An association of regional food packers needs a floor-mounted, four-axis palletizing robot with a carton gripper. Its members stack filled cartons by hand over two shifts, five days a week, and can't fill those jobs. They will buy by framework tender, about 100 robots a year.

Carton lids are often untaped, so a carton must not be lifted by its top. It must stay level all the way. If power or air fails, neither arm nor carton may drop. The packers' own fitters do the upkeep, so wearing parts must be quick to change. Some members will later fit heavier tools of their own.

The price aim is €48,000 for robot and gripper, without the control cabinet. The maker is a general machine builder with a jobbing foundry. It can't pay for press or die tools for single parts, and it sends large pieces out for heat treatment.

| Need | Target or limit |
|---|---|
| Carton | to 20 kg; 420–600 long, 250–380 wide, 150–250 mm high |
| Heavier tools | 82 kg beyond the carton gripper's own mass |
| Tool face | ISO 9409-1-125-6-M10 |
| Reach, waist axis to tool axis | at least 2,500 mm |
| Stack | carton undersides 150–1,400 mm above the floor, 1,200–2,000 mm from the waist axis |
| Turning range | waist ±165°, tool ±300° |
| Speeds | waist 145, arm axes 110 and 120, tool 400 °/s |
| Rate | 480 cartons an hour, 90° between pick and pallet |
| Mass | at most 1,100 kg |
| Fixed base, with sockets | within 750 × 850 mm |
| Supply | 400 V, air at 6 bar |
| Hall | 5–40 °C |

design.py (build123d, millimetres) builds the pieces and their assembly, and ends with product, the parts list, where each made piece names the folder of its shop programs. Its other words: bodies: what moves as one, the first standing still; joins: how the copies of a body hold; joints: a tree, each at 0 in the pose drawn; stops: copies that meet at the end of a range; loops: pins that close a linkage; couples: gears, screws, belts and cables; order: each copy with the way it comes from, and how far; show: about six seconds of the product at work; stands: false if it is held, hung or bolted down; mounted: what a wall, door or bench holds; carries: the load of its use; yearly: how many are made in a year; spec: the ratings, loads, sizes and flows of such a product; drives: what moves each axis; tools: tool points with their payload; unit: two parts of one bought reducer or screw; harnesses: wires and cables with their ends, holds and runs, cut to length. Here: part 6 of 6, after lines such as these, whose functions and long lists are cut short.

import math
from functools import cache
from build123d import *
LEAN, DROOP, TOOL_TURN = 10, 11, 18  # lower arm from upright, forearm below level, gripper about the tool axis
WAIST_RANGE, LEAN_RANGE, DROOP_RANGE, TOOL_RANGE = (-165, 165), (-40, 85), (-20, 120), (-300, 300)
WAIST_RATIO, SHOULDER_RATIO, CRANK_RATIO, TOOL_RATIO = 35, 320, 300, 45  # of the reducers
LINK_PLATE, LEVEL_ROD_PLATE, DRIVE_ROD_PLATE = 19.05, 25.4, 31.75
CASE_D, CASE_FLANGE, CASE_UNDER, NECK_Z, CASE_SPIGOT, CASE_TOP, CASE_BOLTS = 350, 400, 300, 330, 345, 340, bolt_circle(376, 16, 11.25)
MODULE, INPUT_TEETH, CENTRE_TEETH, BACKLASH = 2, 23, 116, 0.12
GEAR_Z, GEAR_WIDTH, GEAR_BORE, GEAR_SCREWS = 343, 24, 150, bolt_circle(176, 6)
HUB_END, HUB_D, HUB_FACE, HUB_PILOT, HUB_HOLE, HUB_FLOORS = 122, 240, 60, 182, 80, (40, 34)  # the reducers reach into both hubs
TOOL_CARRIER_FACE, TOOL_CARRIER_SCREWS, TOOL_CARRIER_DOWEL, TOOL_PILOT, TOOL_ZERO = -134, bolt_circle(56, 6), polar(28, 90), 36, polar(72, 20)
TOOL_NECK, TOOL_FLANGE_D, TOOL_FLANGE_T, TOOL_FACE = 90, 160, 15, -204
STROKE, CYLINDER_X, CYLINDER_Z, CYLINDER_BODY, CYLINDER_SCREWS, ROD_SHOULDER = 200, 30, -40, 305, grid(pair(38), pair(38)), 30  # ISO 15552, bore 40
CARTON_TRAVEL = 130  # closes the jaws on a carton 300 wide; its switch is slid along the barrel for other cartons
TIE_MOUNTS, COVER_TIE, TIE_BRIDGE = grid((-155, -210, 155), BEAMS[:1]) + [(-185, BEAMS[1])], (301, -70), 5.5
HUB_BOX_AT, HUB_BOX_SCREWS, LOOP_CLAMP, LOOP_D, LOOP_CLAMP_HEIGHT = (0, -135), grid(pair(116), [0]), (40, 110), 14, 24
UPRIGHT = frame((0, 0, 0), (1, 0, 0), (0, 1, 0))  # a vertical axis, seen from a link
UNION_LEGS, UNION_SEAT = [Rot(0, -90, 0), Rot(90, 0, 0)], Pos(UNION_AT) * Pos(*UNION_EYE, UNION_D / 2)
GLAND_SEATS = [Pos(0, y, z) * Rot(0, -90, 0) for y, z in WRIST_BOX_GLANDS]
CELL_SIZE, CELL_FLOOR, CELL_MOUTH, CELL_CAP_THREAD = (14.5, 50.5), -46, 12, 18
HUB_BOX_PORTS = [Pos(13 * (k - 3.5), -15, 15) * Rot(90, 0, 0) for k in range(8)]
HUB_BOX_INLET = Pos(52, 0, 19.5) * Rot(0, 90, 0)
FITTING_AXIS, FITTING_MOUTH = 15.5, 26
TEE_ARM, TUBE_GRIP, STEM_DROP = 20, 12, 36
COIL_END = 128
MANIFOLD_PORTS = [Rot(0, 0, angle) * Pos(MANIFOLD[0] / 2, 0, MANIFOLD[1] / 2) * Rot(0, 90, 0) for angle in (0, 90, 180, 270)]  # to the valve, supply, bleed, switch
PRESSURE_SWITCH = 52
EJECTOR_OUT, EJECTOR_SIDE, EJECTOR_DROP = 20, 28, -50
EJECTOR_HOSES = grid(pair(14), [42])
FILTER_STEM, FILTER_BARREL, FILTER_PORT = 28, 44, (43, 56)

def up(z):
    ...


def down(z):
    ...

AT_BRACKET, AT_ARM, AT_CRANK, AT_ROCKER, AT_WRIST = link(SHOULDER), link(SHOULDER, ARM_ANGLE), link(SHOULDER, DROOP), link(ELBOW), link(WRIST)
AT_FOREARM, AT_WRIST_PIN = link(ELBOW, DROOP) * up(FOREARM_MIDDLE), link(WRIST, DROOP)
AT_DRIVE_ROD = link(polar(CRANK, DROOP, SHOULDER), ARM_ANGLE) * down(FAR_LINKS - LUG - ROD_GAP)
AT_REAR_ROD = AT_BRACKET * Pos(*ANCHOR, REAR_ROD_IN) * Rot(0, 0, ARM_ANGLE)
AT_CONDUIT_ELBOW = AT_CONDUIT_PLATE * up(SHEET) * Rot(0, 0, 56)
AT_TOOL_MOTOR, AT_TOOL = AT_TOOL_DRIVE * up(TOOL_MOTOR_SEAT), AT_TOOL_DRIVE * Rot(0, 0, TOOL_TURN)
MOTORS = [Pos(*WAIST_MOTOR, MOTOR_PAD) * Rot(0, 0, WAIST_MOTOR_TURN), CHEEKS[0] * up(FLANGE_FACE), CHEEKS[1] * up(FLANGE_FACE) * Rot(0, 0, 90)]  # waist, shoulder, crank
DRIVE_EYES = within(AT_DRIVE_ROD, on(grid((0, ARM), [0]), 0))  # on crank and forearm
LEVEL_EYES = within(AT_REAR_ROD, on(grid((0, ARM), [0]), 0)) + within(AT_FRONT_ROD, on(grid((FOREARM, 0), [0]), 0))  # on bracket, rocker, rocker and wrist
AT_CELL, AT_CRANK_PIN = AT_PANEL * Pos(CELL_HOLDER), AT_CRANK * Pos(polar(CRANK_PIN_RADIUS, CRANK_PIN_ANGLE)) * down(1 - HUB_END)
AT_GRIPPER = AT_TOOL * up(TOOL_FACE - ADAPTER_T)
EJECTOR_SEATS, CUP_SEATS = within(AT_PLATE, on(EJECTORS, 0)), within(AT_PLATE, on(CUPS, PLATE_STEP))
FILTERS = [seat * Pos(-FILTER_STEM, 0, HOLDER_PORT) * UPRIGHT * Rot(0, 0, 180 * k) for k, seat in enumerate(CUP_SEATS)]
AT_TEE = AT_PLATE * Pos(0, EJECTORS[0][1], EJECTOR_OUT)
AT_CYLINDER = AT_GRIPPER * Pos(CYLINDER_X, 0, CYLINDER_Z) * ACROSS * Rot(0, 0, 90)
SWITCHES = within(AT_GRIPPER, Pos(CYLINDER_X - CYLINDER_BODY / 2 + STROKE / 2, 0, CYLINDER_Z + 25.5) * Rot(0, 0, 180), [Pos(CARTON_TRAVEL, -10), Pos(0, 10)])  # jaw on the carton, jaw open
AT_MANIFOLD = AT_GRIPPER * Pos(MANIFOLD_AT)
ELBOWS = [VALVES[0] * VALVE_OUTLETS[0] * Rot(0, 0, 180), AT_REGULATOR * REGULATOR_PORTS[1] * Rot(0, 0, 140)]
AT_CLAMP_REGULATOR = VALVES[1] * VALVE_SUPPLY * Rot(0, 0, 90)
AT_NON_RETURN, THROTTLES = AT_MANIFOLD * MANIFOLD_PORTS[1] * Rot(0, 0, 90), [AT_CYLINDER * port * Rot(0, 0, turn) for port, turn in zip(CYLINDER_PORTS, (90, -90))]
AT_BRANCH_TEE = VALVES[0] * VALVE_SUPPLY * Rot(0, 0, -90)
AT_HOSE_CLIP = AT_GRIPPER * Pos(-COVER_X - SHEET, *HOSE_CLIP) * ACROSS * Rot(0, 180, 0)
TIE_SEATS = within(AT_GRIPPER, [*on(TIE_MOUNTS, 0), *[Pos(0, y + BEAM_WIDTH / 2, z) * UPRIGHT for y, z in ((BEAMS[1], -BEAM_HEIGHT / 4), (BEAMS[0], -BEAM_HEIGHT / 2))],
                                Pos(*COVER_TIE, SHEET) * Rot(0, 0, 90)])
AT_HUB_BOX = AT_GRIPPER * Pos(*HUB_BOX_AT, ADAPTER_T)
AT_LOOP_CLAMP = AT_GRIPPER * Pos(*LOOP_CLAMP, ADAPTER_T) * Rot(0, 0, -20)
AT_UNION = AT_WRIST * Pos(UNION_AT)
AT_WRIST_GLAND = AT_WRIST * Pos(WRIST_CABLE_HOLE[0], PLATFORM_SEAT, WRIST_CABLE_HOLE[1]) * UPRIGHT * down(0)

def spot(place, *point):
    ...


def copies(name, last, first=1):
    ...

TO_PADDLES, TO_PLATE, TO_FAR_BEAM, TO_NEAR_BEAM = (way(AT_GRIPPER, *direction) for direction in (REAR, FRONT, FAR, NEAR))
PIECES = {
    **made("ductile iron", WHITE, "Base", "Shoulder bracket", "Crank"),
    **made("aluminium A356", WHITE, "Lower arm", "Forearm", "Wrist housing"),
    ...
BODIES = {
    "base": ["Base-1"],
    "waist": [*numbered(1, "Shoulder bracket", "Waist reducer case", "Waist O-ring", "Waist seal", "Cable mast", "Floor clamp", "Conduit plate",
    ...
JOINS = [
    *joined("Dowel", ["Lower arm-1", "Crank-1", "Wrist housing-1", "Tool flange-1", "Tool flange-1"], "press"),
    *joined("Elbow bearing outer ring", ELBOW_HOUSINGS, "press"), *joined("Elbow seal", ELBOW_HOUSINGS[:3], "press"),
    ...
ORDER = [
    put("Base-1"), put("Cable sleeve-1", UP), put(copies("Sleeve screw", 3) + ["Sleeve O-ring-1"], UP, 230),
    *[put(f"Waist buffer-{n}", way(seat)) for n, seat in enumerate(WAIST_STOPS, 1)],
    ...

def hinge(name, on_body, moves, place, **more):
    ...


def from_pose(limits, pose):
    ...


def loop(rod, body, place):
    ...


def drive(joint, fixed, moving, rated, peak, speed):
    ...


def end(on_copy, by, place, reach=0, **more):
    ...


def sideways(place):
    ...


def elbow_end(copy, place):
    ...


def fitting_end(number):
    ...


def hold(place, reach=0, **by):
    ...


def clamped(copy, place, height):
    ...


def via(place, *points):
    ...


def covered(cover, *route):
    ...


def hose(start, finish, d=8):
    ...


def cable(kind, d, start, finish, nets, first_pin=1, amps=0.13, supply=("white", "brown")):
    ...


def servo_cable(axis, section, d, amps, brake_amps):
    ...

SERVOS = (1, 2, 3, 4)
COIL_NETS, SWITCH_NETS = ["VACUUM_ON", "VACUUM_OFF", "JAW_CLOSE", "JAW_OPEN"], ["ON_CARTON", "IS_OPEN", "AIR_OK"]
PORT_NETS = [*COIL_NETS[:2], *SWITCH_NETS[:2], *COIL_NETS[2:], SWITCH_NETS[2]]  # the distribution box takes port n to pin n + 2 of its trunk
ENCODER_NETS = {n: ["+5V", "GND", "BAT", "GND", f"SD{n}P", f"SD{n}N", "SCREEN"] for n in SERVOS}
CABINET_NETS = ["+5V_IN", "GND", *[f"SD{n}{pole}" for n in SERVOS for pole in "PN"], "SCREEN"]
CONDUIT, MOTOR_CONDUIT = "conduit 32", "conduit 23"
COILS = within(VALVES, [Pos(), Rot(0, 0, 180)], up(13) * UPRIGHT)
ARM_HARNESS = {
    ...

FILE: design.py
    "runs": [
        covered("ties", "power", 275, "tray"), ["signal", 265, "tray"], ["air", 290, [250, 70, 115], "tray"], ["power", 140, "earth"], ["signal", 135, "board5"],
        *[[f"board{n}", length, "tray"] for n, length in zip(SERVOS, (115, 120, 135, 150))],
        ["tray", 1150, [60, 60, 72], [0, 125, 66], [-80, 120, 64], [-105, 45, 70], [-50, 0, 100], [0, 0, 190], [0, 0, 400], "mast"],  # uncovered, so that each cable twists by itself
        covered("braid", "mast", 228, [20, 3, 940], [64, 11, 958], [110, 19, 940], "return"), covered("braid", "return", 310, "fork1"), covered("braid", "fork1", 265, [45, -88, 478], "floor"),
        ["floor", 515, [-150, -50, 435], [-175, 50, 465], [-110, 140, 500], [-30, 145, 511], "motor1"], ["floor", 500, [-135, -45, 450], [-150, 45, 505], [-90, 115, 560], [-10, 125, 574], "encoder1"],
        ["floor", 195, [-125, -112, 430], "near port"],
        covered(MOTOR_CONDUIT, "near port", 290, *via(AT_BRACKET, (80, -362, 250), (15, -300, 315)), "fork2"), ["fork2", 40, "motor2"], ["fork2", 108, "encoder2"],
        ["floor", 545, [-200, -80, 435], [-310, 10, 485], [-345, 120, 540], "far port"],
        covered(MOTOR_CONDUIT, "far port", 318, *via(AT_BRACKET, (-110, -240, -265), (-204, -165, -318)), "fork3"),
        ["fork3", 118, "motor3"], ["fork3", 155, "encoder3"],
        covered("braid", "fork1", 365, [85, -100, 510], [135, -155, 446], *via(AT_CONDUIT_ELBOW, (0, 0, 0), (11, 0, 35)), "outlet"),
        covered(CONDUIT, "outlet", 880, [235, -266, 590], [268, -270, 728], [240, -272, 881], [165, -272, 1032], "clamp1", 546, "clamp2",
                525, [-150, -285, 1900], [-200, -275, 2030], [-280, -215, 2085], "clamp3", 100, "clamp4", 535, [-590, -190, 2068], [-728, -155, 2026], "clamp5", 602, "clamp6", 63, "clamp7",
                690, [-1764, -150, 1810], [-1860, -165, 1745], [-1950, -160, 1680], [-2020, -105, 1655], [-2030, -20, 1675], [-1985, 25, 1715], "wrist"),
        ["wrist", 230, *via(AT_WRIST, (-80, 155, -14), (-30, 110, 12)), "motor4"], ["wrist", 215, *via(AT_WRIST, (-80, 156, -28), (-34, 110, -24)), "encoder4"],
        ["wrist", 212, spot(AT_WRIST * GLAND_SEATS[0]), "tool in"],
        ["wrist", 97, "union"],
    ],
    "wires": [["PE", "power.33", "earth.1", "2.5 mm2 flex 600 V green-yellow"]],
    "cables": [
        *[servo_cable(axis, 1.5, 9.5, 9, 0.9) for axis in SERVOS[:3]], servo_cable(4, 0.75, 7.5, 2.2, 0.4),
        *[cable("3x2x0.14 screened twisted-pair robot cable", 5, f"board{n}", f"encoder{n}", ENCODER_NETS[n]) for n in SERVOS[:3]],
        cable("2x2x0.14+2x0.34 screened twisted-pair robot cable", 5.5, "board4", "encoder4", ENCODER_NETS[4], supply=("white 0.34 mm2", "brown 0.34 mm2")),
        cable("5x2x0.25 screened twisted-pair cable", 6.5, "signal", "board5", CABINET_NETS, amps=0.5),
        cable("10x0.14 robot cable", 6.3, "signal", "tool in", ["+24V", "0V", *PORT_NETS], first_pin=len(CABINET_NETS) + 1, amps=0.3),
        hose("air", "union", 10),
    ],
}

TOOL_LOOP = {  # a wearing part, which is changed without opening the arm's harness
    "name": "Tool loop", "after": "@connector plate",
    "ends": {
        "board": {"board": "Tool board-1", "ref": "J2", "fitted_in_place": True, "keyed": "numbered sleeves"},
        "box": end("Distribution box-1", "M12 12", AT_HUB_BOX * HUB_BOX_INLET, fitted_in_place=True),
        "union": end("Hose union-1", "fitting", AT_UNION * UNION_LEGS[1], FITTING_MOUTH, fitted_in_place=True),
        "regulator": {**elbow_end("Push-in elbow-2", ELBOWS[1]), "fitted_in_place": True},
    },
    "holds": {"gland": hold(AT_WRIST_GLAND, by="Wrist gland-1"), "loop": clamped("Loop clamp-1", AT_LOOP_CLAMP, LOOP_CLAMP_HEIGHT)},
    "runs": [
        ["union", 253, *via(AT_WRIST, (-45, 95, -58), (-74, 40, -58), (-80, -50, -56)), "gland"],
        ["board", 340, spot(AT_WRIST * GLAND_SEATS[1]), *via(AT_WRIST, (-45, 108, -38), (-70, 50, -48), (-72, -50, -56)), "gland"],
        covered("spiral", "gland", 780, *via(AT_GRIPPER, (85, 45, 45), (30, 85, 45), (-106, 85, 40), (-200, 145, 30), (-115, 185, 30), (-26, 133, 38)), "loop"),
        ["loop", 370, *via(AT_GRIPPER, (120, 70, 28), (165, -20, 22), (150, -110, 26)), "box"],
        ["loop", 425, *via(AT_GRIPPER, (130, 75, 36), (190, -10, 36), (215, -130, 36)), "regulator"],
    ],
    "cables": [cable("10x0.14 robot cable", 6.3, "board", "box", ["+24V_TOOL", "0V", *PORT_NETS], amps=0.3), hose("union", "regulator")],
}


def tie(number, bundle):
    return hold(sideways(TIE_SEATS[number - 1] * up(TIE_BRIDGE + bundle / 2)), tie=f"Tie mount-{number}")


def box_ends(*ports):
    return {f"port{n}": end("Distribution box-1", "M8 4", AT_HUB_BOX * HUB_BOX_PORTS[n - 1], keyed="numbered sleeves") for n in ports}


def coil_ends(*coils):
    return {f"coil{n}": end(f"Valve coil-{n}", "mould", COILS[n - 1], COIL_END) for n in coils}


def lead(device, *nets):
    """An M8 socket has +24 V on pin 1, 0 V on pin 3 and its own signal on pin 4."""
    port = next(n for n, net in enumerate(PORT_NETS, 1) if net in nets)
    pins = {"+24V_TOOL": ("1", "brown"), "0V": ("3", "blue")}
    cores = [[net, pin, str(k), colour, 0.13] for k, net in enumerate(nets, 1) for pin, colour in [pins.get(net, ("4", "black"))]]
    return {"kind": "2x0.25 cable", "d": 4, "from": f"port{port}", "to": device, "cores": cores}


def tee_end(turn):
    return elbow_end("Branch tee-1", AT_BRANCH_TEE * Rot(0, 0, turn))


def air_line(name, start, finish, *route, holds=None, d=8):
    return {"name": name, "ends": {"a": start, "b": finish}, "holds": holds or {}, "runs": [["a", *route, "b"]], "cables": [hose("a", "b", d)]}


HARNESSES = [
    ARM_HARNESS, TOOL_LOOP,
    {"name": "Cell", "after": "Stud nut-2", "runs": [["holder", 65, "board"]],
     "ends": {"holder": end("Cell holder-1", "lead", AT_CELL * down(CELL_FLOOR - 3)), "board": {"board": "Encoder board-1", "ref": "BT1"}},
     "wires": [["CELL", "holder.1", "board.1", "AWG24 red", 0.01], ["GND", "holder.2", "board.2", "AWG24 black", 0.01]]},
    {"name": "Gripper front",
     "ends": {**box_ends(1, 2, 3, 4), **coil_ends(1, 2), "regulator": fitting_end(3), "tee": tee_end(0),
              **{f"switch{n}": end(f"Cylinder switch-{n}", "lead", sideways(place * up(3)), 14) for n, place in enumerate(SWITCHES, 1)}},
     "holds": {"tie1": tie(1, 14), "tie2": tie(2, 14)},
     "runs": [*[[f"port{n}", 123 + 13 * n, *via(AT_GRIPPER, (13 * n - 83, -200 - 4 * n, 28)), "tie1"] for n in (1, 2, 3, 4)],
              ["regulator", 322, *via(AT_GRIPPER, (70, -228, 4), (-40, -222, 16)), "tie1"], covered("ties", "tie1", 55, "tie2"),
              ["tie2", 190, *via(AT_GRIPPER, (-258, -150, 14)), "tee"], ["tie2", 130, *via(AT_GRIPPER, (-280, -176, 14)), "coil2"],
              ["tie2", 440, *via(AT_GRIPPER, (-242, -160, 10), (-238, 0, 8), (-242, 140, 8), (-272, 168, 12)), "coil1"],
              ["tie2", 255, *via(AT_GRIPPER, (-232, -155, 6), (-222, -30, -4), (-200, 8, -9)), "switch1"],
              ["tie2", 300, *via(AT_GRIPPER, (-228, -158, 6), (-120, -45, -6)), "switch2"]],
     "cables": [hose("regulator", "tee"), *[lead(f"coil{n}", COIL_NETS[n - 1], "0V") for n in (1, 2)],
                *[lead(f"switch{n}", "+24V_TOOL", net) for n, net in enumerate(SWITCH_NETS[:2], 1)]]},
    {"name": "Gripper rear", "ends": {**box_ends(5, 6, 7), **coil_ends(3, 4), "pressure": end("Pressure switch-1", "lead", AT_MANIFOLD * MANIFOLD_PORTS[3], PRESSURE_SWITCH)},
     "holds": {"tie": tie(3, 8.5), "cover": tie(7, 4)},
     "runs": [*[[f"port{n}", 245 - 15 * n, *via(AT_GRIPPER, (13 * n - 35, 4 * n - 232, 28)), "tie"] for n in (5, 6, 7)],
              ["tie", 320, *via(AT_GRIPPER, (195, -150, 8), (208, 0, -2)), "pressure"],
              ["tie", 160, *via(AT_GRIPPER, (245, -178, 10)), "coil4"],
              ["tie", 225, *via(AT_GRIPPER, (250, -186, 9), (298, -140, 9)), "cover", 290, *via(AT_GRIPPER, (303, 0, 32), (308, 130, 24), (292, 162, 18)), "coil3"]],
     "cables": [*[lead(f"coil{n}", COIL_NETS[n - 1], "0V") for n in (3, 4)], lead("pressure", "+24V_TOOL", SWITCH_NETS[2])]},
    air_line("Clamp supply", tee_end(180), elbow_end("Non-return elbow-1", AT_NON_RETURN), 208, *via(AT_GRIPPER, (-250, 145, 18)), "tie1", 196, *via(AT_GRIPPER, (-105, 212, 6)), "tie2", 196,
             holds={"tie1": tie(4, 8), "tie2": tie(5, 8)}),
    air_line("Clamp feed", fitting_end(4), elbow_end("Clamp regulator-1", AT_CLAMP_REGULATOR), 180, *via(AT_GRIPPER, (298, 135, 13))),
    air_line("Jaw close", fitting_end(2), elbow_end("Throttle elbow-1", THROTTLES[0]), 430, *via(AT_GRIPPER, (170, -40, 2), (100, -85, -45), (0, -112, -55), (-55, -85, -48), (-45, -50, -42))),
    air_line("Jaw open", fitting_end(1), elbow_end("Throttle elbow-2", THROTTLES[1]), 310, *via(AT_GRIPPER, (170, -15, 18), (110, -105, -14)), "tie", 275, holds={"tie": tie(6, 8)}),
    air_line("Ejector supply", elbow_end("Push-in elbow-1", ELBOWS[0]), end("Stem elbow-1", "fitting", AT_TEE * Pos(0, -STEM_DROP) * Rot(0, -90, 0), FITTING_MOUTH), 57, "clip",
             370, *via(AT_GRIPPER, (-322, 50, -140), (-305, 135, -205), (-290, 130, -258), (-262, 75, -266)), holds={"clip": hold(AT_HOSE_CLIP * up(6.5) * UPRIGHT, by="Hose clip-1")}),
    *[air_line(f"Vacuum {n + 1}", end(f"Ejector branch-{n // 2 + 1}", "fitting", EJECTOR_SEATS[n // 2] * Rot(90, 0, 0) * Pos(EJECTOR_HOSES[n % 2]), -EJECTOR_DROP),
               end(f"Vacuum filter-{n + 1}", "fitting", FILTERS[n] * Pos(FILTER_PORT[0], 0), FILTER_PORT[1]), length, d=6) for n, length in enumerate((76, 72, 73, 69))],
]

product = {
    "name": "Four-axis palletizing robot with carton gripper",
    "yearly": 100,
    "pieces": PIECES,
    "bodies": BODIES,
    "joins": JOINS,
    "joints": [
        hinge("waist", "base", "waist", up(CASE_UNDER), range=list(WAIST_RANGE)),
        # Shoulder and crank reach these ends only while the two arms stay within their fold, and the tool clear of bracket and floor
        hinge("shoulder", "waist", "lower arm", AT_BRACKET, range=from_pose(LEAN_RANGE, LEAN), after={"crank": sum(LEAN_RANGE) / 2 - DROOP}),
        hinge("crank", "waist", "crank", AT_BRACKET * up(-HUB_FACE), range=from_pose(DROOP_RANGE, DROOP), after={"shoulder": sum(DROOP_RANGE) / 2 - LEAN}),
        hinge("elbow", "lower arm", "forearm", AT_FOREARM),
        hinge("wrist", "forearm", "wrist", AT_WRIST),
        hinge("tool", "wrist", "gripper", AT_TOOL * up(TOOL_CARRIER_FACE), range=from_pose(TOOL_RANGE, TOOL_TURN)),
        {"name": "clamp", "type": "slide", "on": "gripper", "moves": "jaw", "at": spot(AT_CYLINDER), "axis": TO_PLATE, "range": [0, STROKE]},
        hinge("drive rod", "crank", "drive rod", AT_DRIVE_ROD * down(DRIVE_ROD_PLATE / 2)),
        hinge("rocker", "lower arm", "rocker", AT_ROCKER),
        hinge("rear rod", "waist", "rear rod", AT_REAR_ROD * up(LEVEL_ROD_PLATE / 2)),
        hinge("front rod", "rocker", "front rod", LEVEL_EYES[2] * up(LEVEL_ROD_PLATE / 2)),
        hinge("waist input", "waist", "waist input", up(GEAR_Z)),
        hinge("waist rotor", "waist", "waist rotor", MOTORS[0]),
        hinge("shoulder rotor", "waist", "shoulder rotor", MOTORS[1]),
        hinge("crank rotor", "waist", "crank rotor", MOTORS[2] * down(0)),
        hinge("tool rotor", "wrist", "tool rotor", AT_TOOL_MOTOR),
    ],
    "loops": [loop("drive rod", "forearm", DRIVE_EYES[1] * up(DRIVE_ROD_PLATE / 2)), loop("rear rod", "rocker", LEVEL_EYES[1] * up(LEVEL_ROD_PLATE / 2)),
              loop("front rod", "wrist", LEVEL_EYES[3] * up(LEVEL_ROD_PLATE / 2))],
    "couples": [
        {"follows": "waist input", "drive": "waist", "ratio": -WAIST_RATIO, "between": ["Waist reducer input-1", "Waist reducer carrier-1"], "unit": True},
        {"follows": "waist rotor", "drive": "waist input", "ratio": -CENTRE_TEETH / INPUT_TEETH, "between": ["Input gear-1", "Centre gear-1"]},
        {"follows": "shoulder rotor", "drive": "shoulder", "ratio": SHOULDER_RATIO, "between": ["Shoulder reducer input-1", "Shoulder reducer carrier-1"], "unit": True},
        {"follows": "crank rotor", "drive": "crank", "ratio": CRANK_RATIO, "between": ["Crank reducer input-1", "Crank reducer carrier-1"], "unit": True},
        {"follows": "tool rotor", "drive": "tool", "ratio": TOOL_RATIO, "between": ["Tool reducer input-1", "Tool reducer carrier-1"], "unit": True},
    ],
    "stops": [{"joint": "clamp", "at": end, "between": ["Cylinder rod-1", "Cylinder body-1"]} for end in (0, STROKE)],
    # Motor torque x ratio x 0.8; the reducers limit the peaks of shoulder and crank. Beyond 2600 of reach the full payload is lifted in short duty only.
    "drives": [drive("waist", "Motor stator-1", "Motor rotor-1", 1350, 4050, 145), drive("shoulder", "Motor stator-2", "Motor rotor-2", 2450, 6500, 110),
               drive("crank", "Motor stator-3", "Motor rotor-3", 2300, 6500, 120), drive("tool", "Tool motor stator-1", "Tool motor rotor-1", 120, 360, 400),
               drive("clamp", "Cylinder body-1", "Cylinder rod-1", 630, 754, 300)],  # it closes with 630 N and opens with 754 N
    "tools": [{"on": "Tool flange-1", "at": spot(AT_TOOL, 0, 0, TOOL_FACE), "payload_kg": 82}],  # what the arm's flange takes beside this gripper's own mass
    "carries": [{"on": ["Clamp plate-1", *copies("Paddle facing", 2)], "newtons": 200}],  # this gripper's jaws are rated for cartons of 20 kg
    "harnesses": HARNESSES,
    "order": ORDER,
    "show": [
        {"move": {"shoulder": 14, "crank": 18, "tool": -TOOL_TURN}, "seconds": 1},
        {"move": {"clamp": CARTON_TRAVEL}, "seconds": 0.5},
        {"move": {"shoulder": -5, "crank": -5}, "seconds": 0.8},
        {"move": {"waist": 90, "tool": 90 - TOOL_TURN}, "seconds": 1.4},
        {"move": {"shoulder": 28, "crank": 28}, "seconds": 1},
        {"move": {"clamp": 0}, "seconds": 0.5},
        {"move": {"waist": 0, "shoulder": 0, "crank": 0, "tool": 0}, "seconds": 1.4},
    ],
    "stands": False,
    "mounted": ["Base-1"],
    "spec": {"grams": 953000, "volts": 400, "mates": [["Tool flange-1", "PCD 125"]]},
}
